**Kick-off: autonomous disinfection spray robot**

Hospitals, schools and offices want rooms and corridors treated with disinfectant mist at set times, without a person in the cloud. We will build an indoor robot that carries diluted disinfectant along a mapped route and sprays as it goes. Volume is 1,000 a year. It is a middle-priced product, so cost matters, but not above reliability.

**Work**
- Carry 16 L. Output adjustable from 0.8 to 3.0 L/h, droplets under 10 microns, released at least 1.0 m above the floor in a direction set by hand.
- Drive at 1 m/s. Run 5 h per charge on a mixed shift averaging 135 W.

**Size and floor**
- At most 700 mm long, 500 mm wide and 1,400 mm high with everything swung out, and 55 kg empty.
- Turn round in a 900 mm corridor.
- Full, climb 1:12 ramps and stand on them without power. Cross dips and humps of 8 mm.

**People**
- Staff start runs at a screen, standing. A 50 N push on it must not tip the robot or strain its support.
- An emergency stop ends driving and mist, and nothing restarts by itself. Staff can then push the robot away, also after a low-battery shutdown.
- Fill, drain and remove the tank without tools. Overfilling must not wet the electronics.

**Charging**
- Our existing dock has two contacts, 112 and 135 mm above the floor, 42 V and 2.5 A, with an infrared beacon. Allow 30 mm of sideways docking error.
- The hand charger has a 5.5 x 2.1 mm plug.

We have a general sheet-metal, machining, welding and coating shop. Suppliers cover mouldings, castings, extrusions, rubber, circuit boards and standard units.

# The design

**What the brief means in newtons and watts**

I allow 49 kg empty, so 65 kg full. On a 1:12 ramp that pulls back with 65 x 9.81 / 12 = 53 N, and rolling resistance of about 2 percent adds 13 N. Five hours from a 740 Wh pack allows 148 W. Computer, sensors, screen and blower take about 42 W and driving perhaps 30 W, which leaves some 76 W for mist.

**Making a mist that hangs in the air**

A pressure nozzle gets near 10 microns only at very high pressure through a tiny orifice that clogs. Ultrasonic discs at 1.7 MHz give about 3 microns by the capillary-wave formula, and need no pump. Each disc makes 0.38 L/h. Seven give 2.7 L/h, so I need eight: 3.04 L/h. The knob sets their duty from 26 to 99 percent.

The discs want a constant depth, but the tank's level falls by 170 mm. So they sit in a separate basin with 35 mm of liquid over them, fed by gravity through a float valve. A tank in the base would need a pump, and 16 L spread over 350 x 530 mm would take 86 mm of its height. The tank therefore goes on top.

A 60 mm blower pushes air up a riser, under a baffle, across the liquid and up a chimney through the tank. Above the discs the chimney widens to a 120 mm chamber whose roof closes in at 45 degrees, so coarse drops fall back. A 70 mm pipe and a 45 degree elbow bring the mouth's lower lip to about 1,198 mm. The elbow turns by hand on an O-ring.

**Turning in a corridor**

With the drive axle 75 mm from one end of a 540 mm base, the far corner swings at √(465² + 180²) = 499 mm. That makes a 1.0 m circle and fails. With the axle at mid-length, the farthest point is the head's rear corner at √(98² + 340²) = 354 mm, a 708 mm circle. Two driven wheels at mid-length and four 75 mm casters follow from this.

Only 64 mm lies between each tyre and the battery's keel, too little for an in-line gearmotor. I use 150 mm hub motors. Climbing takes 66 N x 0.075 / 2 = 2.5 N m each, against 3.5 N m rated.

**Keeping the drive wheels on the floor**

Six rigid wheels would leave the drive wheels hanging over an 8 mm dip. At the foot of a ramp, with the casters trailing, the axle must drop about 8.7 mm. I give it 10 mm each way.

A 100 mm trailing arm would change the wheel load by 3.5 / 0.1 = 35 N at the motor's rated torque. So each wheel slides vertically instead, on two 12 mm hardened shafts with ball bushes in a milled aluminium block. A 4 mm S355 plate joins that block to the axle seat. Four springs at 26 N plus 78 N of wheels and carriers press 182 N on the floor. At full droop this falls to 152 N. Rubber ends the travel both ways.

**Stopping, and being pushed away**

A spring-applied 4 N m brake in each hub gives 2 x 4 / 0.075 = 107 N, twice the ramp's pull. The stop button opens the relays that feed drives, atomizer and blower. If the blower ran on, it would push out the mist that is already in the chimney. The button sits on the head, 1,055 mm above the floor, because in the rear panel it would be at only 187 mm. The computer stays on, and a start must be confirmed on the screen. A button on the head releases the brakes straight from the pack. Electronics shut down at 30 V and the pack at 27 V, which leaves a reserve for this.

**Base: folded steel**

At 1,000 a year a mould for a 540 mm shell is hard to justify. The base is laser-cut and folded: a 4 mm steel chassis, and a 1.2 mm shell with flanges for spot welds, powder coated. Bends have an inside radius of one thickness, apart from the lower nose's R20 corners. The battery passes through the chassis into a keel 65 mm above the floor, which keeps its 5 kg low and lets it come out downwards. A slot in the nose gives the lidar about 270 degrees.

**Atomizer: mouldings**

Here moulding pays, because the pieces need bosses, sockets and sealing faces that folded or vacuum-formed sheet lacks. Dry cases are ABS with 3 mm walls and 0.6 degrees of draft. Tank and basin are PP, which stands most diluted disinfectants; the buyer has yet to name his. The tank's rim, chimney and bolt tubes end in one plane, so a flat cover is hot-plate welded on in one stroke.

**Where spilled liquid goes**

If the feed valve weeps, a standpipe in the basin takes the liquid 45 mm below the rim of the blower's riser and leads it through a sleeve to the floor. An upstand 18 mm high surrounds the opening in the base under the atomizer. A second hose ends in a drain cock at the chassis' edge.

**Screen on a rear frame**

A rear frame keeps the screen clear of the tank. A 50 N push at the screen's top makes 33 N m at the frame's foot. On the foot bar's 15 mm half depth alone, that would pull 2.2 kN through two bolts in a 2 mm wall. Side gussets take it to the deck instead. The two 40 x 30 x 2 uprights then see about 14 N m each, or 6 MPa.

**Bought units and wiring**

Hub motors, servo driver, computer, lidar, cameras, battery, casters, transducers with their driver, and blower are bought. The power and mist boards are our own. Several two-pin plugs on the power board are wired differently, and a mix-up could defeat the stop, so each is coded to enter only its own socket. Head cables run inside the middle upright to a plug behind the rear hatch. The basin's leads have slack and plugs, so it lifts out still connected.

**Assembly and service**

1. Casters, wheel carriers and board tray go on the chassis.
2. The welded shell drops over them, and the battery comes up from below.
3. Deck and atomizer go on as one module, then tank, lid, collar and pipe.
4. The frame with its head is bolted on, then hatch and gussets close it.

To fill, pull the collar with its pipe, lift the lid and unscrew the cap. Two thumb screws free the tank.

**Check against the brief**

The second feed valve asked for below isn't in the model that follows yet. It holds up its release.

- **Capacity, output, speed:** met by design at 16 L and 1 m/s. 3.0 L/h isn't shown: the discs' rating is only 1 percent higher, and condensate runs back. Output to be tested; stronger discs may be needed.
- **Droplets:** about 3 microns calculated, to be tested.
- **Release height and direction:** met, 1,198 mm at the lower lip, turned by hand.
- **Running time:** 740 / 135 = 5.5 h at 135 W with a new pack. Ageing and the reserve under 30 V can use up that margin, so the pack must be sized for its end of life. Constant full mist roughly halves it.
- **Size:** met. Length is 610 mm, or 631 mm with the front casters swung out. Width is 366 mm, or 441 mm with casters swung out. Height is 1,251 mm.
- **Mass and turning:** met, an estimated 49 kg against 55 and 708 mm against 900.
- **Ramp:** motors and brakes suffice. Grip needs a friction of 53 / 152 = 0.35 to stand and 0.43 to climb at full droop. Wet ramps are to be tested.
- **Dips and humps:** 10 mm of travel covers 8 mm. Pushing two casters, with (638 - 182) / 2 = 228 N on them, over a sharp 8 mm sill takes 228 x 23.1 / 29.5 = 179 N. That is a friction of 0.98, more grip than the drive wheels have, so it is missed from standstill. Larger casters and more load on the drive wheels have to be worked out, or the buyer asked to allow a run-up, at a speed to be tested.
- **Push on the screen:** met. The gussets' M3 screws see at most 33 / (2 x 0.028) = 590 N each, and shear at about 2 kN. A forward push tips with 51 N m, and the sprung drive wheels add 182 N x 0.177 m = 32 N m. The empty weight, centred an estimated 42 mm behind the axle, resists with 480 N x 0.219 m = 105 N m.
- **Screen height:** centre at about 980 mm, near standing elbow height. Whether tall staff read it easily has to be tried before the uprights' length is fixed.
- **Stop, no self-restart, pushing:** met by the circuit, the last while the pack holds above 27 V. Below that the brakes need a hand release, which isn't in the model yet. To be tested, also how soon the mist ends.
- **Tool-free tank work:** met, though filling means taking off pipe and lid, and with the second feed valve the tank drains through the cock only while the robot is switched on.
- **Overfilling:** the spill runs down outside the tank and leaves through gaps in the basin's lip, to be tested. A badly leaking valve puts the liquid on the floor, where people can slip. Preventing that is missed: a second valve in the feed must spring shut at high level or without power, which also costs a level switch. Its place under a tank that lifts off has to be worked out.
- **Dock:** met. The contacts sit at 112 and 135 mm, and at 30 mm of error 86 / 2 - 30 = 13 mm of strip remain. The charger's socket fits.
- **Set times, nobody in the cloud:** not shown. The software that must keep the set times and hold back the mist while people are near has still to be written.
- **Cost:** not costed.

Weak spots, all of them open:
- The drive wheels carry under 30 percent of the full weight. Stronger springs lift the front casters sooner, so springs and balance must be reworked together.
- With the tank empty, full braking in reverse comes within an estimated 3 percent of lifting the front casters, and a hump under the drive wheels or a ramp uses up that margin. The servo driver must therefore limit reverse to 0.2 m/s, a setting the model doesn't have yet. Motion, wheel springs and slope then give at most 1.0 + 1.8 + 0.6 = 3.4 J. With the centre of mass an estimated 0.3 m high, tipping over the rear casters takes 480 N x 19 mm = 9 J even on a 1:12 ramp. To be tested, also with the brake release let go while staff push the robot backward.
- The blower has no filter. The case's air inlets must get one.

design.py (build123d, millimetres) builds the pieces and their assembly, and ends with product, the parts list, where each made piece names the folder of its shop programs. Its other words: bodies: what moves as one, the first standing still; joins: how the copies of a body hold; joints: a tree, each at 0 in the pose drawn; holds_by: the pair that keeps a setting, or hand, or load; lifts_off: kept on by its weight, or free to be pulled out; stops: copies that meet at the end of a range; followers: pushed along until they touch; rolls: how it runs on the floor; springs: their two ends; cables: drawn only; order: each copy with the way it comes from, and how far; show: about six seconds of the product at work; along: threaded on before the wire is fixed; carries: the load of its use; yearly: how many are made in a year; spec: the ratings, loads, sizes and flows of such a product; drives: what moves each axis; tools: tool points with their payload. Part 1 of 4:

FILE: design.py
"""Autonomous disinfection spray robot: wheeled base, 16 L ultrasonic atomizer, mist pipe, rear frame and screen head."""

import functools
import math

from build123d import *


# ---------------------------------------------------------------- base; heights from the top of the chassis plate
BELLY = 105  # floor to the top of the chassis plate
HALF_W, HALF_L, BASE_H = 180, 270, 253
SKIN, SHEET, PLATE, SLAB = 1.2, 2, 3, 4  # sheet thicknesses; each is bent with an inside radius of one thickness
EDGE_BREAK = 0.2  # brushed onto the cut edges of sheets and tubes that hands meet and that are too large to tumble
BEND_RELIEF = 0.5  # flat between a bend and the cut edge beside it
INNER_W, INNER_L = HALF_W - SKIN, HALF_L - SKIN
NOSE_H, NOSE_R, SLOT_TOP = 103, 20, 153
SLOT_END, WEDGE_X, WEDGE_Y = -25, 38, -162
LAP, WALL_TAB, WALL_TAB_REACH = 12, 24, (45, 150)  # flanges for spot welds, and the tabs that place the slot's wall
SIDE_LAP_L, TOP_LAP_X, TOP_LAP_L = BASE_H - 16, 68, 100  # the rear panel's flanges
OPENING = (152, -120, 200, 15)  # half width, front, rear and corner radius of the service opening
WINDOW_W, WINDOW_H, WINDOW_Z = 81, 31, 29.5
LIDAR_Y, LIDAR_Z, LIDAR_HOLE = -210, 55, 72
CHASSIS_W, CHASSIS_L = 175, 265  # half sizes
CARRIER_GAP, ARCH_X, ARCH_Y = (110, 37), 122.7, 77  # cut-outs for the wheel carriers and the tyres
ARCH_W, ARCH_R, ARCH_T, ARCH_EAR, ARCH_EAR_T = 49.5, 80, 1.8, (134, 88), 2.5  # inside width and radius of the wheel arches, their wall and ears
KEEL_W, KEEL_FRONT, KEEL_Z = 61, -170, -40
KEEL_NOTCH = (-20, 105)  # lets the keel down past the motor leads
BATTERY_W, BATTERY_L, BATTERY_H, BATTERY_Y = 110, 310, 80, 20
CUSHION_T = KEEL_W - SHEET - BATTERY_W / 2  # foam beside the pack and at its ends, as squeezed
BATTERY_Z = KEEL_Z + SHEET + 2
STRAP_YS, STRAP_X = (-110, 115), 71
DECK_H, DECK_FRONT, DECK_REAR = 28, -167, 215
DECK_TOP = BASE_H + DECK_H
SKIRT_SCREW, DECK_SCREW = (90, BASE_H + 9), (163, DECK_FRONT + 15)  # y, z and x, y
LUG_L, LUG_FOOT = 20, 18
HATCH_W, HATCH_H, HATCH_Z = 192, 86, 196
VENT_D, VENT_PITCH, VENT_COUNT, VENT_Y = 3, 5, (36, 5), -21
BUTTON_HOLE = 22.3
RECEIVER_W, RECEIVER_H, RECEIVER_Z = 61, 41, 91
SOCKET_X, POWER_X, SWITCH_Z = -74, -109, 82
SOCKET_SCREWS = [(0, -7.5), (0, 7.5)]
CONTACT_L, CONTACT_W, CONTACT_ZS, CONTACT_STUD = 86, 14, (7, 30), 25
SONAR_X, SONAR_Z, SONAR_D = 15.5, -21, 18

# ---------------------------------------------------------------- running gear
WHEEL_D, WHEEL_X = 150, 147
AXLE_D, AXLE_FLAT, AXLE_END = 15, 6, 81
AXLE_Z = WHEEL_D / 2 - BELLY
CASTER_X, CASTER_Y, CASTER_D, TRAIL = 145, 215, 75, 38
CASTER_DROP, CASTER_STEM = BELLY - SLAB - CASTER_D / 2, 25
GUARD_L, GUARD_W, GUARD_Z, GUARD_TAB = 94, 48, -69, 16
TRAVEL = 10  # suspension, each way
GUIDE_X, GUIDE_Y, GUIDE_D, GUIDE_L = 94, 44, 12, 120  # linear shaft as sold, g6 over its hard chrome
BUFFER_H, SLIDER_L, SLIDER_W, SLIDER_H = 4, 120, 36, 60
SLIDER_Z = BUFFER_H + TRAVEL
BUSH_D, BUSH_L, BUSH_STOP, SEAT_T = 21, 57, 16, 2.5  # LM12LUU ball bush, the bore of the shoulder under it, and the washer over it
SPRING_D, SPRING_WIRE, SPRING_FREE, SPRING_COILS = 20, 1.4, 78, 8  # 0.76 N/mm, 26 N as fitted: with the tank empty the front casters stay down under full braking
SPRING_Z = SLIDER_Z + SLIDER_H + SEAT_T
SPRING_L = GUIDE_L - SPRING_Z
CARRIER_X, CARRIER_T, CARRIER_W, CLAMP_T = GUIDE_X + SLIDER_W / 2, SLAB, 68, 6
BLOCK_L, BLOCK_TOP, BLOCK_BOTTOM = 28, 13, -5.5  # axle block, heights from the axle
BLOCK_W, SIDE_THREAD, CLAMP_THREAD = 70, 14, 11
SLIDER_SCREWS = [(y, z) for y in (-22, 22) for z in (10, SLIDER_H - 10)]
BLOCK_SCREWS = [(-26, 4.5), (26, 4.5)]
CLAMP_SCREWS = [(x, y) for x in (-5.5, 5.5) for y in (-12.5, 12.5)]

# ---------------------------------------------------------------- inside the base
POST_AF, TAP_DEPTH, TOMMY_D, TOMMY_Z = 14, 18, 3, 92
SPIGOT_HOLE, SPIGOT_L, RELIEF_W, RELIEF_DEPTH = 9, 3.5, 1.1, 0.3
SPIGOT_D, POST_HOLE, FLOATING_HOLE = SPIGOT_HOLE - 0.03, SPIGOT_HOLE + 0.3, SPIGOT_HOLE + 0.5
FRAME_POSTS = [(-132, 255), (132, 255)]
PILLARS = [(-GUIDE_X, 172), (GUIDE_X, 172)]
GUIDES = [(s * GUIDE_X, t * GUIDE_Y) for s in (-1, 1) for t in (-1, 1)]
DATUM_GUIDES, FLOATING_GUIDES = GUIDES[::2], GUIDES[1::2]  # the front rods stand in reamed holes; the slider sets the rear ones before they are tightened
CASTERS = [(s * CASTER_X, t * CASTER_Y) for t in (-1, 1) for s in (-1, 1)]
SHELL_SCREWS = [(s * 169, y) for s in (-1, 1) for y in (-240, -140, 140, 240)]
KEEL_SCREWS = [(s * 73, y) for s in (-1, 1) for y in (-155, -70, 140, 240)]
GUARD_SCREWS = [(s * 150, t * (GUARD_L - 10.5)) for s in (-1, 1) for t in (-1, 1)]
ARCH_SCREWS = [(s * ARCH_EAR[0], t * ARCH_EAR[1]) for s in (-1, 1) for t in (-1, 1)]
STRAP_SCREWS = [(s * STRAP_X, y) for y in STRAP_YS for s in (-1, 1)]
BRACKET_SCREWS = [(s * 62, LIDAR_Y + t * 15) for s in (-1, 1) for t in (-1, 1)]
LIDAR_SCREWS = [(s * 19, LIDAR_Y + t * 19) for s in (-1, 1) for t in (-1, 1)]
ROUTER_AT = (122, -150)
ROUTER_SCREWS = [(ROUTER_AT[0], ROUTER_AT[1] + t * 45) for t in (-1, 1)]
MOTOR_WAYS = [(-GUIDE_X, 92), (GUIDE_X, 92)]
MOTOR_LEAD, GROMMET_HOLE, TRUNK_HOLE, TRUNK_BORE = 5, 16, 20, 15
SOCKET_HOLE, SOCKET_BACK, PLUG_L, PLUG_WAY = 16.3, 14, 32, 22  # M16 x 1 bulkhead sockets, their plugs, and the hole that passes a plug
TRUNK_AT = (-66, 230, 205)  # the head's socket, behind the hatch
SLEEVE_AT, SLEEVE_D, SLEEVE_WALL, SLEEVE_Z, SLEEVE_L = (-104, 126), 40, 2, -5, 297  # takes both hoses through the base
HOSE_D, HOSE_BORE, HOSE_BEND, HOSE_OFFSET = 14, 8, 30, 9  # with its 3 mm wall the hose kinks only under R19
NOZZLE_D, NOZZLE_BORE, NOZZLE_L = HOSE_BORE + 1.2, 6.4, 16
COCK_D, COCK_L, COCK_Z, CLIP_FOOT = 18, 19, SLEEVE_Z - HOSE_BEND, 4.5
COCK_AT = (SLEEVE_AT[0] - HOSE_BEND - NOZZLE_L - COCK_L / 2 - 0.5, SLEEVE_AT[1] - HOSE_OFFSET)  # at the right edge, between wheel guard and caster
OVERFLOW_END = -22
TRAY_TOP = GUIDE_L + SLAB
DRIVER_SCREWS = [(s * 69, t * 30) for s in (-1, 1) for t in (-1, 1)]
SHELF_Z = TRAY_TOP + 48
COMPUTER_SCREWS = [(s * 50, t * 40) for s in (-1, 1) for t in (-1, 1)]
CAMERA_Y, CAMERA_SCREWS = LIDAR_Y - 30, [(-22.5, 0), (22.5, 0)]
POWER_BOARD, POWER_BOARD_Y, BOARD_T, BOARD_R = (150, 100), 132, 1.6, 2
POWER_PLUGS = {"battery": (-36, 41), "drives": (-16, -41), "atomizer": (-13, 38), "dock": (-66, 22), "jack": (-66, 6), "charger": (-56, 37), "power": (25, -6), "inhibit": (32, 8),
               "computer": (62, 35), "head": (50, 35), "mist": (40, 34), "router": (31, 34), "lidar": (23, 34), "stop": (13, 34), "signals": (24, -39), "driver stop": (8, -36),
               "release": (-41, -44), "left brake": (-67, -33), "right brake": (-67, -23), "driver brake": (-67, -12)}
POWER_HOLES = [(x, y) for x in (-70, 0, 70) for y in (-45, 45)]
PLATFORM_SCREWS = [(-171, -185), (171, -185)]

# ---------------------------------------------------------------- frame and head
FRAME_TOP, FRAME_W, FRAME_D, FRAME_R, FOOT_BAR_H = 817, 40, 30, 30, 20
TUBE_WALL, TUBE_R = 2, 3
FRAME_Y = HALF_L - FRAME_D / 2
UPRIGHT_L = FRAME_TOP - FRAME_W - BASE_H
GUSSET = [(268, 263), (268, 356), (238, 356), (167, 293), (167, 263)]  # y, z
GUSSET_FRAME_SCREWS = [(FRAME_Y, 341), (FRAME_Y, 271)]
NUT_BAR_W, NUT_BAR_L = 16, 100
GUSSET_DECK_SCREWS = [(204, 271), (176, 271)]
HEAD_Y, HEAD_W, HEAD_H, HEAD_R, HEAD_WALL = 250, 98, 107, 4, 2.5
HEAD_FRONT, HEAD_REAR = (-92, -50), (90, 34)  # y at the foot and at the top
TURRET_D, TURRET_H, TURRET_Y = 76, 53, -10
HEAD_BUTTON, HEAD_STOP = (-67, -8), (67, -8)  # brake release and emergency stop
HEAD_BOSSES = [(s * x, y) for x, y in ((80, -80), (88.5, 76)) for s in (-1, 1)]
HEAD_SCREWS = [(x, FRAME_Y - HEAD_Y) for x in (-80, -35, 35, 80)]
INTERFACE_Y, INTERFACE_Z = -40, 6
INTERFACE_HOLES = [(s * 54, INTERFACE_Y + t * 24) for s in (-1, 1) for t in (-1, 1)]
SPEAKER_AT, GRILLE_D = (-26, 58), 28
GRILLE_HOLES = [(5 * i, 5 * j) for i in range(-2, 3) for j in range(-2, 3) if abs(i * j) < 4]
TURRET_BOSSES = [(-14, TURRET_Y), (14, TURRET_Y)]

# ---------------------------------------------------------------- atomizer; heights from its split line
ATOMIZER_Y, SPLIT = 45, 532
CASE_W, CASE_L, BEVEL = 180, 188, 20  # half sizes, and the bevel of the edges
LOWER_H, LOWER_R, UPPER_H, UPPER_R = 142, 45, 221, 28
WALL, DRAFT = 3, 0.6  # the upright faces of case and head lean by the draft
LEAN = math.tan(math.radians(DRAFT))
CORNER_R = WALL / 2  # where moulded walls meet in an inside corner
FLOOR_Z = WALL - LOWER_H
FOOT_H = SPLIT - LOWER_H - BELLY - DECK_TOP
FEET, FOOT_POST_D, FOOT_POST_L = [(0, -150), (0, 150), (-120, 0), (120, 0)], 7.1, 10  # on M4 clinch standoffs
FOOT_POST_TOP = FOOT_POST_L - SHEET - FOOT_H - LOWER_H
PANEL_W, PANEL_H, KNOB_Z, KNOB_D, KNOB_H = 129, 90, -60, 48, 15
PANEL_T, PANEL_SINK = 2, 0.5
POT_LUG = [(10.5, 0)]  # keeps the potentiometer from turning at its end stops
GAUGE_W, GAUGE_H, GAUGE_Z = 21, 120, 95
LID_W, LID_FRONT, LID_LEDGE, LID_RIB_PITCH = 135, -120, 6, 21
LID_LIP_Z = UPPER_H - UPPER_R + 0.5
GRIP_W, GRIP_Y, GRIP_Z, GRIP_R = 115, CASE_L - 20, 167, 12
SHELL_GAP = 0.5  # the shell hangs on the tank, just clear of the basin
TOWERS = [(s * 122, t * 120) for s in (-1, 1) for t in (-1, 1)]
TOWER_D, KERB_D = 24, 32  # at their roots
INLET_AT = (70, 135)
MIST_BOARD, MIST_BOARD_Y = (100, 60), -108
MIST_PLUGS = {"supply": (12, 20), "driver": (-10, 20), "blower": (10, -4), "knob": (-23.5, -21), "level": (-6, -21), "lamp": (30, -21)}
MIST_HOLES = [(s * 45, t * 25) for s in (-1, 1) for t in (-1, 1)]
OSCILLATOR_SCREWS = [(s * 98, t * 35) for s in (-1, 1) for t in (-1, 1)]
BASIN_T, WELL_W, WELL_FRONT, WELL_REAR, WELL_Z = 2.5, 100, -128, 68, -80
DUCT_W, DUCT_REAR, DUCT_Z, FAN_Y, FAN_H, RISER_TOP, HOOD_TOP = 45, 141, -28, 105, 38, 18, 34
FAN_SCREWS = [(s * 25, FAN_Y + t * 25) for s in (-1, 1) for t in (-1, 1)]
DISC_RING, DISC_TURNS = 46, [22.5 + 45 * k for k in range(8)]  # all eight discs lie under the mist chamber
DISC_EAR, DISC_BOSS, DISC_SEAT, DISC_SEAL, DISC_SEAL_Z = 18, 8, 28, (24, 2.5), -3.6  # the seat squeezes the O-ring by 20 percent
DISCS = [tuple(Vector(0, DISC_RING).rotate(Axis.Z, turn))[:2] for turn in DISC_TURNS]
DISC_SCREWS = [tuple(Vector(0, DISC_RING + t * DISC_EAR).rotate(Axis.Z, turn))[:2] for turn in DISC_TURNS for t in (-1, 1)]
VALVE_X, VALVE_Y, VALVE_ARM, VALVE_LIFT, PIVOT_Z, FLOAT_ARM = -72, -92, 12, 2.3, -51, 90
BELL_L, BELL_W, BELL_H, PIN_BORE = 30, 25, 30, 2.92  # half sizes and height of the float, and the seat of its pin
PIVOT_X = VALVE_X + VALVE_ARM
CLEVIS_DROP, CLEVIS_SCREWS = 15, [(20, -11), (20, 11)]
LEVEL_AT, LAMP_AT = (80, VALVE_Y), (0, -169)
SUMP_X, SUMP_REAR, NOZZLE_X, OVERFLOW_Z = -68, 106, -84, -27  # a bay of the well brings both nozzles to the sleeve
DRAIN_AT, OVERFLOW_AT = ((NOZZLE_X, SLEEVE_AT[1] - ATOMIZER_Y + t * HOSE_OFFSET) for t in (-1, 1))
TANK_W, TANK_L, TANK_Z, TANK_TOP, TANK_R = 168, 160, 3.5, 193, 24  # 16 L at a depth of 170
CHAMBER_D, CHAMBER_TOP, CHIMNEY_D = 120, 62, 78  # inside; the roof closes in at 45 degrees, 120 above the liquid at the discs
MELT, FLASH_W = 1.2, 1.2  # what the hot plate takes off every weld face, and the bead that this leaves at each side
TANK_FLOOR, COVER_TOP = TANK_Z + WALL, TANK_TOP + WALL
FULL_Z, SIGHT_W, SIGHT_Y = TANK_FLOOR + 170, 9, -178
LEGS, LEG_Z, BELL_D = [(-86, -114), (86, -114), (86, 46)], -58, 24  # the fourth leg is the standpipe's bell; all end 10 below the poppet's stem
BELL_VENT_D, BELL_VENT_Z = 4, OVERFLOW_Z + 15  # in the rear of the standpipe's bell, away from the mist
SPRUE_AT, SPRUE_D = (-20, -76), 5.5  # under the floor, between float lever and mist chamber
TIES, TIE_TUBE, TIE_BOSS_H = [(-119, 0), (119, 0)], 22, 58
SHELL_EARS = [(s * 146, t * 171) for s in (-1, 1) for t in (-1, 1)]
FILLER_AT, FILLER_D, FILLER_H = (-72, -64), 90, 16
SEAT_Z, SPOUT_Z = TANK_FLOOR + 0.6, -30
WASHER_Z, WASHER_T, POPPET_HEAD = SEAT_Z - 0.15, 1, 2.5  # the washer's free rim flexes onto the seat's lip
POPPET_Z = WASHER_Z + WASHER_T
VALVE_SPRING_Z, VALVE_SPRING_L, VALVE_SPRING_FREE, VALVE_SPRING_D, VALVE_SPRING_WIRE = POPPET_Z + POPPET_HEAD, 12, 15, 5.5, 0.35  # 0.3 N as fitted
STRAINER_EAR, EAR_T = 23.5, 2.2
STRAINER_SCREWS = [(-STRAINER_EAR, 0), (STRAINER_EAR, 0)]
GASKET_INSIDE, GASKET_W = (WELL_W + 4, 144, 10), 6  # half sizes and corner radius
PIPE_D, PIPE_WALL, PIPE_L, PIPE_Z = 70, 2, 408, UPPER_H + 5
PIPE_LEAD, LEAD_ANGLE, LEAD_R = 2, 15, 0.3  # lead-in for the mouth's O-ring to ISO 3601-2, and the round on its edges
PIPE_TIP_D = PIPE_D - 2 * PIPE_LEAD * math.tan(math.radians(LEAD_ANGLE))
COLLAR_W, COLLAR_R, COLLAR_SKIRT, COLLAR_NECK, COLLAR_H = 114, 38, 10, 82, 42
COLLAR_Z, NECK_TOP = UPPER_H + 0.5, PIPE_Z - WALL  # the collar stands on the chimney's neck, just clear of the lid
NECK_D, NECK_BORE, SPIGOT_LOW = 70, 64.4, TANK_TOP + 3  # at the neck's top, and the drip edge of the collar's spigot
KEY_W, KEY_H, COLLAR_SEAL, COLLAR_SEAL_Z = 6, 5, (60, 2), SPIGOT_LOW + 8
ELBOW_ANGLE, ELBOW_LEG, ELBOW_SOCKET, ELBOW_R, FITTING_WALL = 45, 54, 36, 38, 2.5
SOCKET_D, SEAL_T, SEAL_Z = PIPE_D + 0.2, 1.5, 12 - ELBOW_LEG  # the sockets on the pipe, and the ring that holds the elbow
ELBOW_Z = PIPE_Z + PIPE_L + ELBOW_LEG - ELBOW_SOCKET + FITTING_WALL

BASE = Pos(0, 0, BELLY)
ATOMIZER = Pos(0, ATOMIZER_Y, SPLIT)
HEAD = Pos(0, HEAD_Y, BELLY + FRAME_TOP + SHEET)
UP, DOWN, FORWARD, BACK, X_MINUS, X_PLUS = (0, 0, 1), (0, 0, -1), (0, -1, 0), (0, 1, 0), (-1, 0, 0), (1, 0, 0)
CUT = Mode.SUBTRACT


# ================================================================ features that many pieces share
def level(z):
    return Plane.XY.offset(z)


def side(x):
    """Sketches in y and z, facing +x."""
    return Plane.YZ.offset(x)


def across(y):
    """Sketches in x and z, facing -y."""
    return Plane.XZ.offset(-y)


def block(xs, ys, zs, mode=Mode.ADD):
    with Locations((sum(xs) / 2, sum(ys) / 2, sum(zs) / 2)):
        Box(abs(xs[1] - xs[0]), abs(ys[1] - ys[0]), abs(zs[1] - zs[0]), mode=mode)


def raise_up(sketch, plane, amount, taper, mode):
    """Extrudes along the plane's normal, or against it; a positive taper narrows on the way."""
    for face in sketch.faces():
        way = plane.z_dir * math.copysign(1, amount)
        extrude(face if face.normal_at().dot(way) > 0 else -face, abs(amount), taper=taper, mode=mode)


def pad(plane, us, vs, amount, radius=0, taper=0, mode=Mode.ADD):
    """A rectangle from us[0] to us[1] and vs[0] to vs[1], with round corners, extruded."""
    with BuildSketch(plane) as outline:
        with Locations((sum(us) / 2, sum(vs) / 2)):
            if radius:
                RectangleRounded(us[1] - us[0], vs[1] - vs[0], radius)
            else:
                Rectangle(us[1] - us[0], vs[1] - vs[0])
    raise_up(outline.sketch, plane, amount, taper, mode)


def prism(plane, corners, amount, radius=0, taper=0, mode=Mode.ADD):
    with BuildSketch(plane) as outline:
        Polygon(*corners, align=None)
        if radius:
            fillet(outline.vertices(), radius)
    raise_up(outline.sketch, plane, amount, taper, mode)


def slots(plane, spots, length, width, amount, angle=0, taper=0, mode=Mode.ADD):
    with BuildSketch(plane) as outline:
        with Locations(*spots):
            SlotOverall(length, width, rotation=angle)
    raise_up(outline.sketch, plane, amount, taper, mode)


def rounds(plane, spots, d, amount, taper=0, mode=Mode.ADD):
    """Bosses or pins of diameter d on the plane; a positive taper narrows them on their way."""
    way, far = plane.z_dir * math.copysign(1, amount), d / 2 - abs(amount) * math.tan(math.radians(taper))
    with Locations(*[Plane(plane.from_local_coords(spot), z_dir=way).location for spot in spots]):
        if taper:
            Cone(d / 2, far, abs(amount), align=(Align.CENTER, Align.CENTER, Align.MIN), mode=mode)
        else:
            Cylinder(d / 2, abs(amount), align=(Align.CENTER, Align.CENTER, Align.MIN), mode=mode)


def holes(plane, spots, d, amount, taper=0):
    rounds(plane, spots, d, amount, taper, CUT)


def rims(part, z, spots, d):
    """The edges of round features of diameter d where they meet the level z."""
    return [e for e in part.edges() if abs((e @ 0.5).Z - z) < 0.4 and any(all(abs(math.dist(tuple(e @ u)[:2], spot) - d / 2) < 0.3 for u in (0.2, 0.5, 0.8)) for spot in spots)]


PITCH = {3: 0.5, 4: 0.7, 5: 0.8, 6: 1}
MIDDLE = [(0, 0)]


def drilled_depth(d, thread):
    return thread + 3 * PITCH[d]


def tapped(plane, spots, d, thread):
    """Blind tapped holes; thread is their depth, along the plane's normal or against it."""
    way, core = math.copysign(1, thread), d - PITCH[d]
    depth = way * drilled_depth(d, abs(thread))
    holes(plane, spots, d, thread)
    holes(plane, spots, core, depth)
    holes(plane.offset(depth), spots, core, way * core * 0.3, taper=58)


def turned(profile, at=(0, 0), mode=Mode.ADD):
    """Revolves (radius, z) corners about the upright through at."""
    with BuildSketch(Plane((*at, 0), x_dir=X_PLUS, z_dir=FORWARD)) as section:
        Polygon(*profile, align=None)
    revolve(section.sketch, Axis((*at, 0), UP), mode=mode)


def ring(inner, outer, z0, z1, at=(0, 0), mode=Mode.ADD):
    turned([(inner / 2, z0), (outer / 2, z0), (outer / 2, z1), (inner / 2, z1)], at, mode)


def folded(plane, line, t, amount, radius=None):
    """Bent sheet. line is one face of it; the metal lies to the left of line. radius is the inside one."""
    radius, points = radius or t, [Vector(p) for p in line]
    ways = [(b - a).normalized() for a, b in zip(points, points[1:])]
    lefts = [Vector(-w.Y, w.X) for w in ways]
    shifts = [lefts[0], *((a + b) / (1 + a.dot(b)) for a, b in zip(lefts, lefts[1:])), lefts[-1]]
    others = [p + s * t for p, s in zip(points, shifts)]
    with BuildSketch(plane) as section:
        Polygon(*points, *others[::-1], align=None)
        for k in range(1, len(points) - 1):
            inside, outside = (others[k], points[k]) if ways[k - 1].cross(ways[k]).Z > 0 else (points[k], others[k])
            for corner, r in ((inside, radius), (outside, radius + t)):
                fillet(section.vertices().sort_by_distance(corner)[0], r)
    raise_up(section.sketch, plane, amount, 0, Mode.ADD)


def break_edges(sheet, t, size, least_hole=10, seams=()):
    """The cut edges on both faces of a sheet t thick; weld seams, and smaller holes for screws and clinch parts, stay square. Size 0 leaves the piece as cut."""
    if size:
        cut = sheet.faces().filter_by(lambda face: 2 * face.area < t * sum(edge.length for edge in face.edges()))
        skin = {edge for face in sheet.faces() - cut for edge in face.edges()} - set(seams)
        chamfer([edge for face in cut for edge in face.edges() if edge in skin and not (edge.is_closed and 2 * edge.radius < least_hole)], size)


def both(size, middle=0):
    return (middle - size, middle + size)


def shifted(spots, dx=0, dy=0):
    return [(x + dx, y + dy) for x, y in spots]


def laps(places, length):
    """Flanges for spot welds, with their reliefs. A place lies on the sheet's edge, with y out over it; the flange turns to its -z."""
    with BuildPart() as flange:
        folded(side(-length / 2), [(0, -LAP), (0, 0), (-8, 0)], SKIN, length)
    with Locations(*places):
        block(both(length / 2 + SKIN), (-3 * SKIN, 1), (-SKIN, 0), CUT)
        add(flange.part)


# ================================================================ chassis
CHASSIS_M4 = KEEL_SCREWS + GUARD_SCREWS + STRAP_SCREWS + BRACKET_SCREWS + ROUTER_SCREWS + ARCH_SCREWS + [COCK_AT]


def make_chassis_plate(edge=EDGE_BREAK):
    top = level(0)
    with BuildPart() as plate:
        pad(top, both(CHASSIS_W), both(CHASSIS_L), -SLAB, radius=15)
        pad(top, both(KEEL_W - 1), both(BATTERY_L / 2 + CUSHION_T + SHEET + 0.5, BATTERY_Y), -SLAB, radius=3, mode=CUT)  # battery well, whose ends back the stops
        for s in (-1, 1):
            for x, y in (CARRIER_GAP, (ARCH_X, ARCH_Y)):
                pad(top, both(50, s * (x + 50)), both(y), -SLAB, radius=2, mode=CUT)
        pad(top, both(42), both(25, CHASSIS_L), -SLAB, radius=5, mode=CUT)  # way for the contacts and the ranger
        holes(top, CASTERS, 12.5, -SLAB)
        holes(top, DATUM_GUIDES, SPIGOT_HOLE, -SLAB)  # H7
        holes(top, FLOATING_GUIDES, FLOATING_HOLE, -SLAB)
        holes(top, PILLARS + FRAME_POSTS, POST_HOLE, -SLAB)
        holes(top, [SLEEVE_AT], SLEEVE_D + 0.4, -SLAB)
        holes(top, SHELL_SCREWS, 5, -SLAB)
        holes(top, MOTOR_WAYS, GROMMET_HOLE, -SLAB)
        holes(top, CHASSIS_M4, 4, -SLAB)  # M4
        break_edges(plate, SLAB, edge)
    return plate.part


def make_keel_tray(edge=EDGE_BREAK):
    """Carries the battery under the chassis; eight screws let both down."""
    under, start, end = -SLAB - SHEET, KEEL_FRONT + 2 * SHEET + BEND_RELIEF, INNER_L - 0.8
    with BuildPart() as tray:
        folded(across(end), [(-80, under), (-KEEL_W, under), (-KEEL_W, KEEL_Z), (KEEL_W, KEEL_Z), (KEEL_W, under), (80, under)], SHEET, end - start)
        folded(side(6 - KEEL_W), [(KEEL_FRONT, under), (KEEL_FRONT, KEEL_Z), (start + 5, KEEL_Z)], SHEET, 2 * KEEL_W - 12)
        block(both(81), KEEL_NOTCH, (under - 3 * SHEET, 0), CUT)
        holes(level(under), KEEL_SCREWS, 4.8, SHEET)
        holes(level(under), STRAP_SCREWS, 6, SHEET)
        break_edges(tray, SHEET, edge)
    return tray.part


def make_battery_strap():
    w, top = KEEL_W - 1, BATTERY_Z + BATTERY_H + 2
    with BuildPart() as strap:
        folded(across(15), [(-80, 0), (-w, 0), (-w, top), (w, top), (w, 0), (80, 0)], SHEET, 30)
        holes(level(0), [(-STRAP_X, 0), (STRAP_X, 0)], 4.5, SHEET)
    return strap.part


def make_battery_pad():  # 3 thick, squeezed to 2
    with BuildPart() as foam:
        pad(level(0), both(48), both(14), 3, radius=3)
    return foam.part


def make_battery_cushion():  # 6 thick, squeezed to 4
    with BuildPart() as foam:
        pad(level(0), both(48), both(12), 1.5 * CUSHION_T, radius=3)
    return foam.part


def make_battery_stop():
    with BuildPart() as stop:
        folded(side(-50), [(0, 60), (0, 0), (20, 0)], SHEET, 100)
    return stop.part


def spigot(z, way):
    """Stands out from the shoulder at z, with a relief and a lead-in, and is tapped M6."""
    r, root = SPIGOT_D / 2, SPIGOT_D / 2 - RELIEF_DEPTH
    turned([(x, z + way * h) for x, h in ((0, 0), (root, 0), (root, RELIEF_W), (r, RELIEF_W), (r, SPIGOT_L - 0.5), (r - 0.5, SPIGOT_L), (0, SPIGOT_L))])
    tapped(level(z + way * SPIGOT_L), MIDDLE, 6, -way * TAP_DEPTH)


def hex_bar(length):
    with BuildSketch() as section:
        RegularPolygon(POST_AF / 2, 6, major_radius=False)
    extrude(section.sketch, length)


def make_frame_post():
    with BuildPart() as post:
        hex_bar(BASE_H - SKIN)
        spigot(0, -1)
        tapped(level(BASE_H - SKIN), MIDDLE, 6, -TAP_DEPTH)
    return post.part


def make_tray_pillar():
    with BuildPart() as pillar:
        hex_bar(GUIDE_L)
        spigot(0, -1)
        spigot(GUIDE_L, 1)
    return pillar.part


def make_drain_sleeve():
    with BuildPart() as pipe:
        ring(SLEEVE_D - 2 * SLEEVE_WALL, SLEEVE_D, 0, SLEEVE_L)
    return pipe.part


def make_board_tray():
    with BuildPart() as tray:
        pad(level(0), both(112), (-60, 190), SLAB, radius=8)
        slots(level(0), shifted([SLEEVE_AT], -SLEEVE_D / 2), 2 * SLEEVE_D + 4, SLEEVE_D + 4, SLAB, mode=CUT)
        holes(level(0), DATUM_GUIDES, SPIGOT_HOLE, SLAB)  # H7
        holes(level(0), FLOATING_GUIDES, FLOATING_HOLE, SLAB)
        holes(level(0), PILLARS, POST_HOLE, SLAB)
        holes(level(0), MOTOR_WAYS, GROMMET_HOLE, SLAB)
        holes(level(0), shifted(POWER_HOLES, dy=POWER_BOARD_Y), 4.2, SLAB)  # clinch standoffs
        holes(level(0), DRIVER_SCREWS, 4, SLAB)  # M4
    return tray.part


def make_computer_shelf():
    top = SHELF_Z - TRAY_TOP - SHEET
    with BuildPart() as shelf:
        folded(across(56), [(-108, 0), (-79, 0), (-79, top), (79, top), (79, 0), (108, 0)], SHEET, 112)
        holes(level(0), GUIDES, 7, SHEET)
        holes(level(top), COMPUTER_SCREWS, 3.4, SHEET)
    return shelf.part


def make_lidar_bracket():
    top, front = LIDAR_Z - SHEET, CAMERA_Y - LIDAR_Y
    with BuildPart() as bracket:
        folded(across(26), [(-72, 0), (-48, 0), (-48, top), (48, top), (48, 0), (72, 0)], SHEET, 52)
        folded(side(-40), [(front + SHEET, 16), (front + SHEET, top), (front + 10, top)], SHEET, 80)
        holes(level(0), shifted(BRACKET_SCREWS, dy=-LIDAR_Y), 4.8, SHEET)
        holes(level(top), shifted(LIDAR_SCREWS, dy=-LIDAR_Y), 3.4, SHEET)
        holes(across(front), shifted(CAMERA_SCREWS, dy=WINDOW_Z), 3.4, -SHEET)
        holes(across(front), [(0, WINDOW_Z)], 14, -SHEET)  # the camera's plug
    return bracket.part


# ================================================================ suspension
def make_guide_rod():
    with BuildPart() as rod:
        rounds(level(0), MIDDLE, GUIDE_D, GUIDE_L)
        chamfer(rod.edges().filter_by(GeomType.CIRCLE), 0.3)
        spigot(0, -1)
        spigot(GUIDE_L, 1)
        holes(side(-GUIDE_D), [(0, TOMMY_Z)], TOMMY_D, 2 * GUIDE_D)  # a pin through the spring holds the rod against its screws
    return rod.part


def make_slider_block():
    with BuildPart() as slider:
        block(both(SLIDER_W / 2), both(SLIDER_L / 2), (0, SLIDER_H))
        bores = [(0, -GUIDE_Y), (0, GUIDE_Y)]
        holes(level(0), bores, BUSH_STOP, SLIDER_H)
        holes(level(SLIDER_H), bores, BUSH_D, -BUSH_L)  # H7
        holes(level(SLIDER_H), bores, BUSH_D + 1, -0.5, taper=45)
        tapped(side(SLIDER_W / 2), SLIDER_SCREWS, 6, -SIDE_THREAD)
    return slider.part


def make_suspension_spring():
    with BuildPart() as spring:
        ring(SPRING_D - 2 * SPRING_WIRE, SPRING_D, 0, SPRING_L)
    return spring.part


def make_buffer_washer():
    with BuildPart() as washer:
        ring(GUIDE_D + 0.2, 24, 0, BUFFER_H)
    return washer.part


def make_buffer_pad():
    with BuildPart() as rubber:
        pad(level(0), both(10), both(25), -SLAB - TRAVEL - AXLE_Z - BLOCK_TOP, radius=3)
    return rubber.part


def make_wheel_carrier():
    """Heights from the axle, which drops out through the open slot."""
    slider = SLIDER_Z - AXLE_Z
    with BuildPart() as carrier:
        pad(side(0), both(CARRIER_W / 2), (-13, slider + SLIDER_H), CARRIER_T, radius=4)
        slots(side(0), [(0, -12)], 40, 16, CARRIER_T, angle=90, mode=CUT)
        holes(side(0), shifted(SLIDER_SCREWS, dy=slider) + BLOCK_SCREWS, 6.6, CARRIER_T)
    return carrier.part


GROOVE_D = AXLE_D + 0.05


def make_axle_block():
    with BuildPart() as seat:
        block(both(BLOCK_L / 2), both(BLOCK_W / 2), (BLOCK_BOTTOM, BLOCK_TOP))
        slots(side(-BLOCK_L / 2), [(0, -10)], 20 + GROOVE_D, GROOVE_D, BLOCK_L, angle=90, mode=CUT)
        tapped(side(BLOCK_L / 2), BLOCK_SCREWS, 6, -SIDE_THREAD)
        tapped(level(BLOCK_BOTTOM), CLAMP_SCREWS, 5, CLAMP_THREAD)
    return seat.part


def make_axle_clamp():
    """Bears on the axle's flat, 0.5 short of the block."""
    with BuildPart() as clamp:
        pad(level(0), both(BLOCK_L / 2 - 0.5), both(21), -CLAMP_T, radius=3)
        holes(level(0), CLAMP_SCREWS, 5.5, -CLAMP_T)
    return clamp.part


def make_wheel_guard():
    low, r = GUARD_Z + SLAB, 2 * SHEET + 1
    with BuildPart() as guard:
        folded(level(low), [(-GUARD_W, -GUARD_L), (0, -GUARD_L), (0, GUARD_L), (-GUARD_W, GUARD_L)], SHEET, -low - r)
        block((-SHEET, 0), both(GUARD_L - r), (low, -0.5))
        block((-SHEET, 0), both(ARCH_Y - 1), (low, SLAB - 0.5))  # up through the cut-out, to meet the wheel arch
        for s in (-1, 1):
            folded(side(-GUARD_W), [(s * GUARD_L, -15), (s * GUARD_L, 0), (s * (GUARD_L - GUARD_TAB), 0)][::s], SHEET, GUARD_W - 8)
        holes(level(0), [(x - CHASSIS_W, y) for x, y in GUARD_SCREWS if x > 0], 4.5, -SHEET)
    return guard.part


def arch_form(grow):
    """The room round a tyre at the top of its travel, or the arch's outside."""
    middle = (0, AXLE_Z + TRAVEL)
    with BuildPart() as form:
        pad(level(0), (ARCH_X - grow, ARCH_X + ARCH_W + grow), both(ARCH_R + 5), ARCH_R, taper=DRAFT)
        rounds(side(ARCH_X - 5), [middle], 2 * (ARCH_R + grow), ARCH_W + 10, mode=Mode.INTERSECT)
        fillet(form.edges().filter_by(lambda edge: edge.center().Z > 1), 2 + grow)
    return form.part


def make_wheel_arch():
    """Closes the cut-out over a tyre: what the tread throws off runs back to the floor."""
    x, y = ARCH_EAR
    with BuildPart() as arch:
        add(arch_form(ARCH_T))
        pad(level(0), both(8, x), both(y + 7), ARCH_EAR_T, radius=4, taper=3)
        add(arch_form(0), mode=CUT)
        holes(level(ARCH_EAR_T), [(x, -y), (x, y)], 5, -ARCH_EAR_T, taper=3)
    return arch.part


# ================================================================ shell: six sheets. The flanges are spot welded, and their seams filled before the powder coat
def make_lower_nose(edge=EDGE_BREAK):
    start = NOSE_R - HALF_L
    with BuildPart() as nose:
        pad(level(0), both(HALF_W), (-HALF_L, 0), NOSE_H, radius=NOSE_R)
        pad(level(0), both(INNER_W), (-INNER_L, 0), NOSE_H, radius=NOSE_R - SKIN, mode=CUT)
        block(both(HALF_W), (start, 0), (0, NOSE_H), CUT)
        pad(across(-INNER_L), both(WINDOW_W / 2), both(WINDOW_H / 2, WINDOW_Z), SKIN, radius=1, mode=CUT)
        break_edges(nose, SKIN, edge)
    return nose.part


WEDGE_ANGLE = math.degrees(math.atan2(SLOT_END - WEDGE_Y, INNER_W - WEDGE_X))
WALL_TABS = [place * Pos(0, SKIN / 2) for place in (Pos(0, WEDGE_Y), *(Pos(s * WEDGE_X, WEDGE_Y) * Rot(0, 0, s * WEDGE_ANGLE) * Pos(s * reach, 0) for s in (-1, 1) for reach in WALL_TAB_REACH))]


def slot_plate(nose_radius, face):
    """Floor and ceiling of the lidar slot reach 8 past its wall, and have slots for its tabs. face: the side that shows."""
    start, end = NOSE_R + 4 - HALF_L, SLOT_END - 5
    with BuildPart() as plate:
        with BuildSketch() as outline:
            Polygon((-INNER_W, -INNER_L), (INNER_W, -INNER_L), (INNER_W, SLOT_END + 11), (WEDGE_X - 3, WEDGE_Y + 8), (3 - WEDGE_X, WEDGE_Y + 8), (-INNER_W, SLOT_END + 11), align=None)
            fillet(outline.vertices().group_by(Axis.Y)[0], nose_radius)
            with Locations(*WALL_TABS):
                Rectangle(WALL_TAB + 0.4, SKIN + 0.4, mode=CUT)
        extrude(amount=SKIN)
        laps([Pos(s * INNER_W, (start + end) / 2) * Rot(0, 0, -90 * s) * face for s in (-1, 1)], end - start)
        laps([Pos(0, -INNER_L) * Rot(0, 0, 180) * face], 2 * (HALF_W - NOSE_R - 4))
    return plate.part


def make_slot_ceiling():
    return slot_plate(1, Rot(0, 180, 0))


def make_slot_floor():
    with BuildPart() as floor:
        add(slot_plate(NOSE_R - SKIN, Pos(0, 0, SKIN)))
        holes(level(0), [(0, LIDAR_Y)], LIDAR_HOLE, SKIN)
    return floor.part


def make_slot_wall():
    high = SLOT_TOP - NOSE_H
    with BuildPart() as wall:
        folded(level(-SKIN), [(-INNER_W, SLOT_END), (-WEDGE_X, WEDGE_Y), (WEDGE_X, WEDGE_Y), (INNER_W, SLOT_END)], SKIN, high + 2 * SKIN)
        with BuildSketch(level(-SKIN), level(high)):
            Rectangle(2 * HALF_W, 2 * HALF_L)
            with Locations(*WALL_TABS):
                Rectangle(WALL_TAB, 3 * SKIN, mode=CUT)
        extrude(amount=SKIN, mode=CUT)
    return wall.part


def make_top_cover(edge=EDGE_BREAK):
    """Top, sides and upper nose, folded from one blank. The nose's two corners are welded and ground."""
    top, start, tip, r = level(BASE_H), NOSE_R - HALF_L, HALF_W - 22, 3 * SKIN
    width, front, rear, radius = OPENING
    with BuildPart() as cover:
        folded(across(HALF_L), [(tip, 0), (HALF_W, 0), (HALF_W, BASE_H), (-HALF_W, BASE_H), (-HALF_W, 0), (-tip, 0)], SKIN, 2 * HALF_L)
        prism(side(-HALF_W), [(-HALF_L, 0), (start, 0), (start, NOSE_H), (SLOT_END, NOSE_H), (SLOT_END, SLOT_TOP), (-HALF_L, SLOT_TOP)], 2 * HALF_W, mode=CUT)
        block(both(HALF_W), (-HALF_L, r - HALF_L), (BASE_H - r, BASE_H), CUT)
        folded(side(r - HALF_W), [(start, BASE_H), (-HALF_L, BASE_H), (-HALF_L, SLOT_TOP)], SKIN, 2 * (HALF_W - r))
        block(both(INNER_W - 0.2), (-HALF_L, -INNER_L), (SLOT_TOP, BASE_H - r))
        pad(top, both(width), (front, rear), -SKIN, radius=radius, mode=CUT)
        block(both(HALF_W), both(100), (0, r), CUT)  # beside the wheel arches the sides run straight down, with no flange
        for s in (-1, 1):
            block((s * INNER_W, s * HALF_W), both(100 - SKIN), (0, r))
        holes(level(0), SHELL_SCREWS, 5.4, SKIN)  # clinch nuts
        holes(top, FRAME_POSTS, 7.5, -SKIN)
        holes(top, [(0, FRAME_Y)], PLUG_WAY, -SKIN)
        holes(top, PLATFORM_SCREWS, 4.2, -SKIN)
        rear_end = cover.faces().sort_by(Axis.Y)[-1].edges()  # its inner edge is the seam with the rear panel
        break_edges(cover, SKIN, edge, seams=rear_end.filter_by_position(Axis.X, *both(INNER_W + 0.1)).filter_by_position(Axis.Z, SKIN - 0.1, BASE_H - SKIN + 0.1))
        if edge:  # that seam stays square where the panel butts on it, and is broken where it lies open beside the panel's flanges
            under = BASE_H - SKIN
            for s in (-1, 1):
                prism(level((BASE_H - SIDE_LAP_L) / 2), [(s * INNER_W, HALF_L - edge), (s * (INNER_W + edge), HALF_L), (s * INNER_W, HALF_L)][::s], SIDE_LAP_L, mode=CUT)
                prism(side(s * TOP_LAP_X - TOP_LAP_L / 2), [(HALF_L - edge, under), (HALF_L, under), (HALF_L, under + edge)], TOP_LAP_L, mode=CUT)
    return cover.part


def make_deck_lug():
    """Spot welded on the cover inside the deck's skirt, so that the deck's screws are reached from outside and open nothing into the base."""
    edge, top = HALF_W - SHEET, DECK_H - SHEET
    with BuildPart() as lug:
        folded(across(LUG_L / 2), [(-LUG_FOOT, 0), (0, 0), (0, top), (-22, top)], SKIN, LUG_L)
        holes(side(0), [(0, SKIRT_SCREW[1] - BASE_H)], 5.4, -SKIN)  # clinch nuts
        holes(level(top), [(DECK_SCREW[0] - edge, 0)], 4.2, -SKIN)
    return lug.part


def make_socket_bracket():  # about its socket
    """Spot welded under the cover. It holds the head's socket where a hand reaches it through the hatch."""
    top = BASE_H - SKIN - TRUNK_AT[2]
    with BuildPart() as bracket:
        folded(across(16), [(0, -16), (0, top), (-20, top)], SHEET, 32)
        holes(side(0), MIDDLE, SOCKET_HOLE, -SHEET)
    return bracket.part


HATCH_SCREWS = [(s * (HATCH_W / 2 - 5), t * (HATCH_H / 2 - 5)) for s in (-1, 1) for t in (-1, 1)]
STUDS = [(-CONTACT_STUD, 0), (CONTACT_STUD, 0)]
CONTACT_HOLES = [hole for z in CONTACT_ZS for hole in shifted(STUDS, dy=z)]


def make_rear_panel(edge=EDGE_BREAK):
    face, top = across(HALF_L), BASE_H - SKIN
    with BuildPart() as panel:
        prism(face, [(-INNER_W, SKIN), (-KEEL_W, SKIN), (-KEEL_W, KEEL_Z), (KEEL_W, KEEL_Z), (KEEL_W, SKIN), (INNER_W, SKIN), (INNER_W, top), (-INNER_W, top)], SKIN, radius=1.5)
        laps([Plane((s * INNER_W, HALF_L, BASE_H / 2), x_dir=(0, 0, s), z_dir=BACK).location for s in (-1, 1)], SIDE_LAP_L)
        laps([Plane((s * TOP_LAP_X, HALF_L, top), x_dir=X_MINUS, z_dir=BACK).location for s in (-1, 1)], TOP_LAP_L)
        pad(face, both(HATCH_W / 2 - 6), both(HATCH_H / 2 - 11, HATCH_Z), SKIN, radius=3, mode=CUT)
        holes(face, shifted(HATCH_SCREWS, dy=HATCH_Z), 4.2, SKIN)
        pad(face, both(RECEIVER_W / 2 - 2), both(RECEIVER_H / 2 - 2, RECEIVER_Z), SKIN, radius=0.6, mode=CUT)
        holes(face, [(SOCKET_X, SWITCH_Z)], 8.4, SKIN)
        holes(face, shifted(SOCKET_SCREWS, SOCKET_X, SWITCH_Z), 2.4, SKIN)
        holes(face, [(POWER_X, SWITCH_Z)], BUTTON_HOLE, SKIN)
        holes(face, CONTACT_HOLES, 8.4, SKIN)
        holes(face, [(-SONAR_X, SONAR_Z), (SONAR_X, SONAR_Z)], SONAR_D + 0.5, SKIN)
        break_edges(panel, SKIN, edge)
    return panel.part


def make_vented_hatch():
    with BuildPart() as hatch:
        with BuildSketch():
            Rectangle(HATCH_W, HATCH_H)
            with Locations(*HATCH_SCREWS):
                Circle(1.8, mode=CUT)
            with Locations((0, VENT_Y)), GridLocations(VENT_PITCH, VENT_PITCH, *VENT_COUNT):
                Circle(VENT_D / 2, mode=CUT)
        extrude(amount=SKIN)
        break_edges(hatch, SKIN, EDGE_BREAK, least_hole=0)
    return hatch.part


def make_nose_window():
    with BuildPart() as pane:
        pad(level(0), both(WINDOW_W / 2 + 8), both(WINDOW_H / 2 + 8), 2, radius=3)
    return pane.part


def make_contact_strip():
    with BuildPart() as strip:
        slots(level(0), MIDDLE, CONTACT_L, CONTACT_W, PLATE)
        holes(level(0), STUDS, 4, PLATE)  # clinch studs
    return strip.part


def make_contact_insulator():
    """Its sleeves pass the rear panel and keep the studs off the steel."""
    with BuildPart() as insulator:
        slots(level(0), MIDDLE, CONTACT_L + 4, CONTACT_W + 4, 3, taper=3)
        rounds(level(0), STUDS, 8, -1, taper=3)
        holes(level(3), STUDS, 4.6, -4, taper=1)
    return insulator.part


def make_contact_backing():
    with BuildPart() as backing:
        pad(level(0), both(36), both(9), 3, radius=3)
        holes(level(0), STUDS, 4.5, 3)
    return backing.part


DECK_SCREWS = [(s * DECK_SCREW[0], DECK_SCREW[1]) for s in (1, -1)]


def make_deck(edge=EDGE_BREAK):
    top, r = level(DECK_TOP), 2 * SHEET
    with BuildPart() as deck:
        folded(across(DECK_REAR - r - BEND_RELIEF), [(HALF_W, BASE_H), (HALF_W, DECK_TOP), (-HALF_W, DECK_TOP), (-HALF_W, BASE_H)], SHEET, DECK_REAR - DECK_FRONT - 2 * (r + BEND_RELIEF))
        folded(side(r + 1 - HALF_W), [(DECK_REAR, BASE_H), (DECK_REAR, DECK_TOP), (DECK_FRONT, DECK_TOP), (DECK_FRONT, BASE_H)], SHEET, 2 * (HALF_W - r - 1))
        for y in (DECK_FRONT, DECK_REAR - SHEET):  # the end skirts close the corners
            block(both(HALF_W), (y, y + SHEET), (BASE_H, DECK_TOP - r - 2))
        holes(top, [SLEEVE_AT], SLEEVE_D + 4, -SHEET)  # grommet
        holes(top, DECK_SCREWS, 4, -SHEET)
        holes(top, shifted([INLET_AT], dy=ATOMIZER_Y), SOCKET_HOLE, -SHEET)
        holes(top, shifted(FEET, dy=ATOMIZER_Y), FOOT_POST_D, -SHEET)
        holes(side(-HALF_W), [SKIRT_SCREW], 5, 2 * HALF_W)
        holes(side(-HALF_W), GUSSET_DECK_SCREWS, 4.2, 2 * HALF_W)  # clinch nuts
        break_edges(deck, SHEET, edge)
    return deck.part


# ================================================================ frame
def box_tube(plane, u, v, length):
    pad(plane, both(u / 2), both(v / 2), length, radius=TUBE_R)
    pad(plane, both(u / 2 - TUBE_WALL), both(v / 2 - TUBE_WALL), length, radius=TUBE_R - TUBE_WALL, mode=CUT)


UPRIGHT_HOLES = shifted(GUSSET_FRAME_SCREWS, -FRAME_Y, -BASE_H)


def make_side_upright():
    with BuildPart() as tube:
        box_tube(level(0), FRAME_W, FRAME_D, UPRIGHT_L)
        chamfer([edge for end in tube.faces().filter_by(Plane.XY) for edge in end.edges()], EDGE_BREAK)
        holes(side(FRAME_W / 2), UPRIGHT_HOLES, 3.6, -TUBE_WALL)
    return tube.part


def make_nut_bar():
    """Tacked inside the foot of a side upright, whose wall is too thin for the gusset's screws."""
    with BuildPart() as bar:
        pad(side(0), both(NUT_BAR_W / 2), (3, NUT_BAR_L), -PLATE, radius=2)
        holes(side(0), UPRIGHT_HOLES, 3, -PLATE)  # M3
    return bar.part


def make_middle_upright():
    with BuildPart() as tube:
        box_tube(level(0), FRAME_D, FRAME_D, UPRIGHT_L - FOOT_BAR_H)
    return tube.part


def make_foot_bar():
    bolts, half = shifted(FRAME_POSTS, dy=-FRAME_Y), HALF_W - FRAME_W
    with BuildPart() as tube:
        box_tube(side(-half), FRAME_D, FOOT_BAR_H, 2 * half)
        holes(level(-FOOT_BAR_H / 2), bolts, 7, TUBE_WALL)
        holes(level(FOOT_BAR_H / 2), bolts, 11.5, -TUBE_WALL)  # way in for the bolts
        holes(level(FOOT_BAR_H / 2), MIDDLE, PLUG_WAY, -FOOT_BAR_H)
    return tube.part


def make_top_channel():
    half, high = HALF_W - SHEET, FRAME_W - SHEET
    with BuildPart() as channel:
        folded(side(-half), [(-FRAME_D / 2, high), (-FRAME_D / 2, 0), (FRAME_D / 2, 0), (FRAME_D / 2, high)], SHEET, 2 * half)
        fillet(channel.edges().filter_by(Axis.Y).group_by(Axis.Z)[-1], FRAME_R - SHEET)
        slots(level(0), MIDDLE, 24, 14, SHEET, mode=CUT)  # cable way
    return channel.part


def make_top_band(edge=EDGE_BREAK):
    with BuildPart() as band:
        folded(across(FRAME_D / 2), [(HALF_W, 0), (HALF_W, FRAME_W), (-HALF_W, FRAME_W), (-HALF_W, 0)], SHEET, FRAME_D, radius=FRAME_R - SHEET)
        holes(level(FRAME_W), MIDDLE, TRUNK_HOLE, -SHEET)
        holes(level(FRAME_W), [(x, 0) for x, _ in HEAD_SCREWS], 5.4, -SHEET)  # clinch nuts
        break_edges(band, SHEET, edge)
    return band.part


def gusset(s):
    face, screws = side(s * PLATE), GUSSET_FRAME_SCREWS + GUSSET_DECK_SCREWS
    with BuildPart() as plate:
        prism(side(0), GUSSET, s * PLATE, radius=2)
        holes(face, screws, 3.4, -s * PLATE)
        holes(face, screws, 6.8, -s * 1.7, taper=45)
    return plate.part


def make_left_gusset():
    return gusset(1)


def make_right_gusset():
    return gusset(-1)


# ================================================================ head
def slope(foot, top):
    """The plane of the head's front or rear face, about its middle, facing out."""
    s = math.copysign(1, foot)
    return Plane((0, (foot + top) / 2, HEAD_H / 2), x_dir=(-s, 0, 0), z_dir=(0, s * HEAD_H, abs(foot - top)))


@functools.cache
def head_form(inset):
    with BuildPart() as form:
        pad(level(0), both(HEAD_W - inset), both(120), HEAD_H - inset, taper=DRAFT)
        for face in (HEAD_FRONT, HEAD_REAR):
            split(bisect_by=slope(*face).offset(-inset), keep=Keep.BOTTOM)
        fillet([e for e in form.edges() if e.center().Z > 1], HEAD_R - inset)
    return form.part


def screen_opening():
    with BuildPart() as opening:
        pad(across(15), both(83.5), (8.5, 98.5), -105, radius=2, taper=-0.5)
        split(bisect_by=slope(*HEAD_REAR).offset(-HEAD_WALL))
    return opening.part


def make_head_housing():
    roof, turret = HEAD_H + TURRET_H, [(0, TURRET_Y)]
    with BuildPart() as bosses:
        rounds(level(0), HEAD_BOSSES, 6.8, 50, taper=-DRAFT)
        for x, y in HEAD_BOSSES:  # webs to the sloping wall
            pad(level(0), both(0.6, x), both(7, y + math.copysign(9, y)), 49, taper=-DRAFT)
        holes(level(0), HEAD_BOSSES, 2.9, 50, taper=0.5)
        add(head_form(HEAD_WALL - 0.2), mode=Mode.INTERSECT)
    with BuildPart() as housing:
        add(head_form(0))
        rounds(level(HEAD_H - 1), turret, TURRET_D, TURRET_H + 1, taper=DRAFT)
        fillet(rims(housing, HEAD_H, turret, TURRET_D), CORNER_R)
        add(head_form(HEAD_WALL), mode=CUT)
        holes(level(HEAD_H - HEAD_WALL), turret, TURRET_D - 2 * HEAD_WALL, TURRET_H - 1, taper=DRAFT)
        fillet(rims(housing, roof - 3.5, turret, drafted(TURRET_D - 2 * HEAD_WALL, TURRET_H)), CORNER_R)
        holes(level(roof), turret, TURRET_D - 4, -1, taper=3)  # seat of the camera window
        holes(level(roof), turret, 16, -4, taper=3)
        add(screen_opening(), mode=CUT)
        add(bosses.part)
        rounds(level(roof - 3.5), TURRET_BOSSES, 6.5, -10, taper=1)
        holes(level(roof - 13.5), TURRET_BOSSES, 2.4, 10, taper=0.5)
        holes(level(HEAD_H), [HEAD_BUTTON], 16.2, -HEAD_WALL)
        holes(level(HEAD_H), [HEAD_STOP], BUTTON_HOLE, -HEAD_WALL)
    return housing.part


def make_head_plate():
    with BuildPart() as plate:
        pad(level(0), both(HEAD_W - 0.5), (HEAD_FRONT[0] + 1, HEAD_REAR[0] - 1), -SHEET, radius=HEAD_R)
        holes(level(0), HEAD_BOSSES, 4, -SHEET)
        holes(level(0), HEAD_SCREWS, 4.5, -SHEET)
        holes(level(0), INTERFACE_HOLES, 4.2, -SHEET)
        holes(level(0), [(0, FRAME_Y - HEAD_Y)], TRUNK_HOLE, -SHEET)
        holes(level(0), shifted(GRILLE_HOLES, *SPEAKER_AT), 2.5, -SHEET)
    return plate.part


def make_face_panel():
    with BuildPart() as pane:
        pad(level(0), both(92), both(51), 1.5, radius=3)
    return pane.part


def make_camera_window():
    with BuildPart() as pane:
        rounds(level(0), MIDDLE, TURRET_D - 4.6, 1)
    return pane.part


# ================================================================ atomizer
def case_form(height, radius, inset, about):
    """One half of the case, from the split line: two far edges are rounded, and the two faces across them are bevelled all round."""
    way = Axis.X if about == "x" else Axis.Y
    with BuildPart() as form:
        pad(level(0), both(CASE_W - inset), both(CASE_L - inset), height - math.copysign(inset, height), taper=DRAFT)
        fillet([e for e in form.edges().filter_by(way) if abs(e.center().Z) > 1], radius - inset)
        ends = form.faces().sort_by(way)
        chamfer([e for face in (ends[0], ends[-1]) for e in face.edges() if abs(e.center().Z) > 1], BEVEL - inset * (2 - math.sqrt(2)))
        if inset == WALL:  # the inside: both edges of each bevel are rounded
            fillet([e for e in form.edges() if abs(e.center().Z) > 1 and abs((e % 0.5).dot(way.direction)) < 0.5], CORNER_R)
    return form.part


@functools.cache
def lower_form(inset):
    return case_form(-LOWER_H, LOWER_R, inset, "y")


@functools.cache
def upper_form(inset):
    return case_form(UPPER_H, UPPER_R, inset, "x")


def case_front(z):
    """The drafted front face at a height, facing out."""
    return Plane((0, abs(z) * LEAN - CASE_L, z), x_dir=X_PLUS, z_dir=(0, -1, math.copysign(LEAN, z)))


def case_outline(inset):
    x, y, c = CASE_W - inset, CASE_L - inset, BEVEL - inset * (2 - math.sqrt(2))
    return [(x, c - y), (x, y - c), (x - c, y), (c - x, y), (-x, y - c), (-x, c - y), (c - x, -y), (x - c, -y)]


def sleeve_way():
    with BuildPart() as way:
        rounds(level(-LOWER_H), shifted([SLEEVE_AT], dy=-ATOMIZER_Y), SLEEVE_D + 4, 3 * WALL, taper=3)
    return way.part
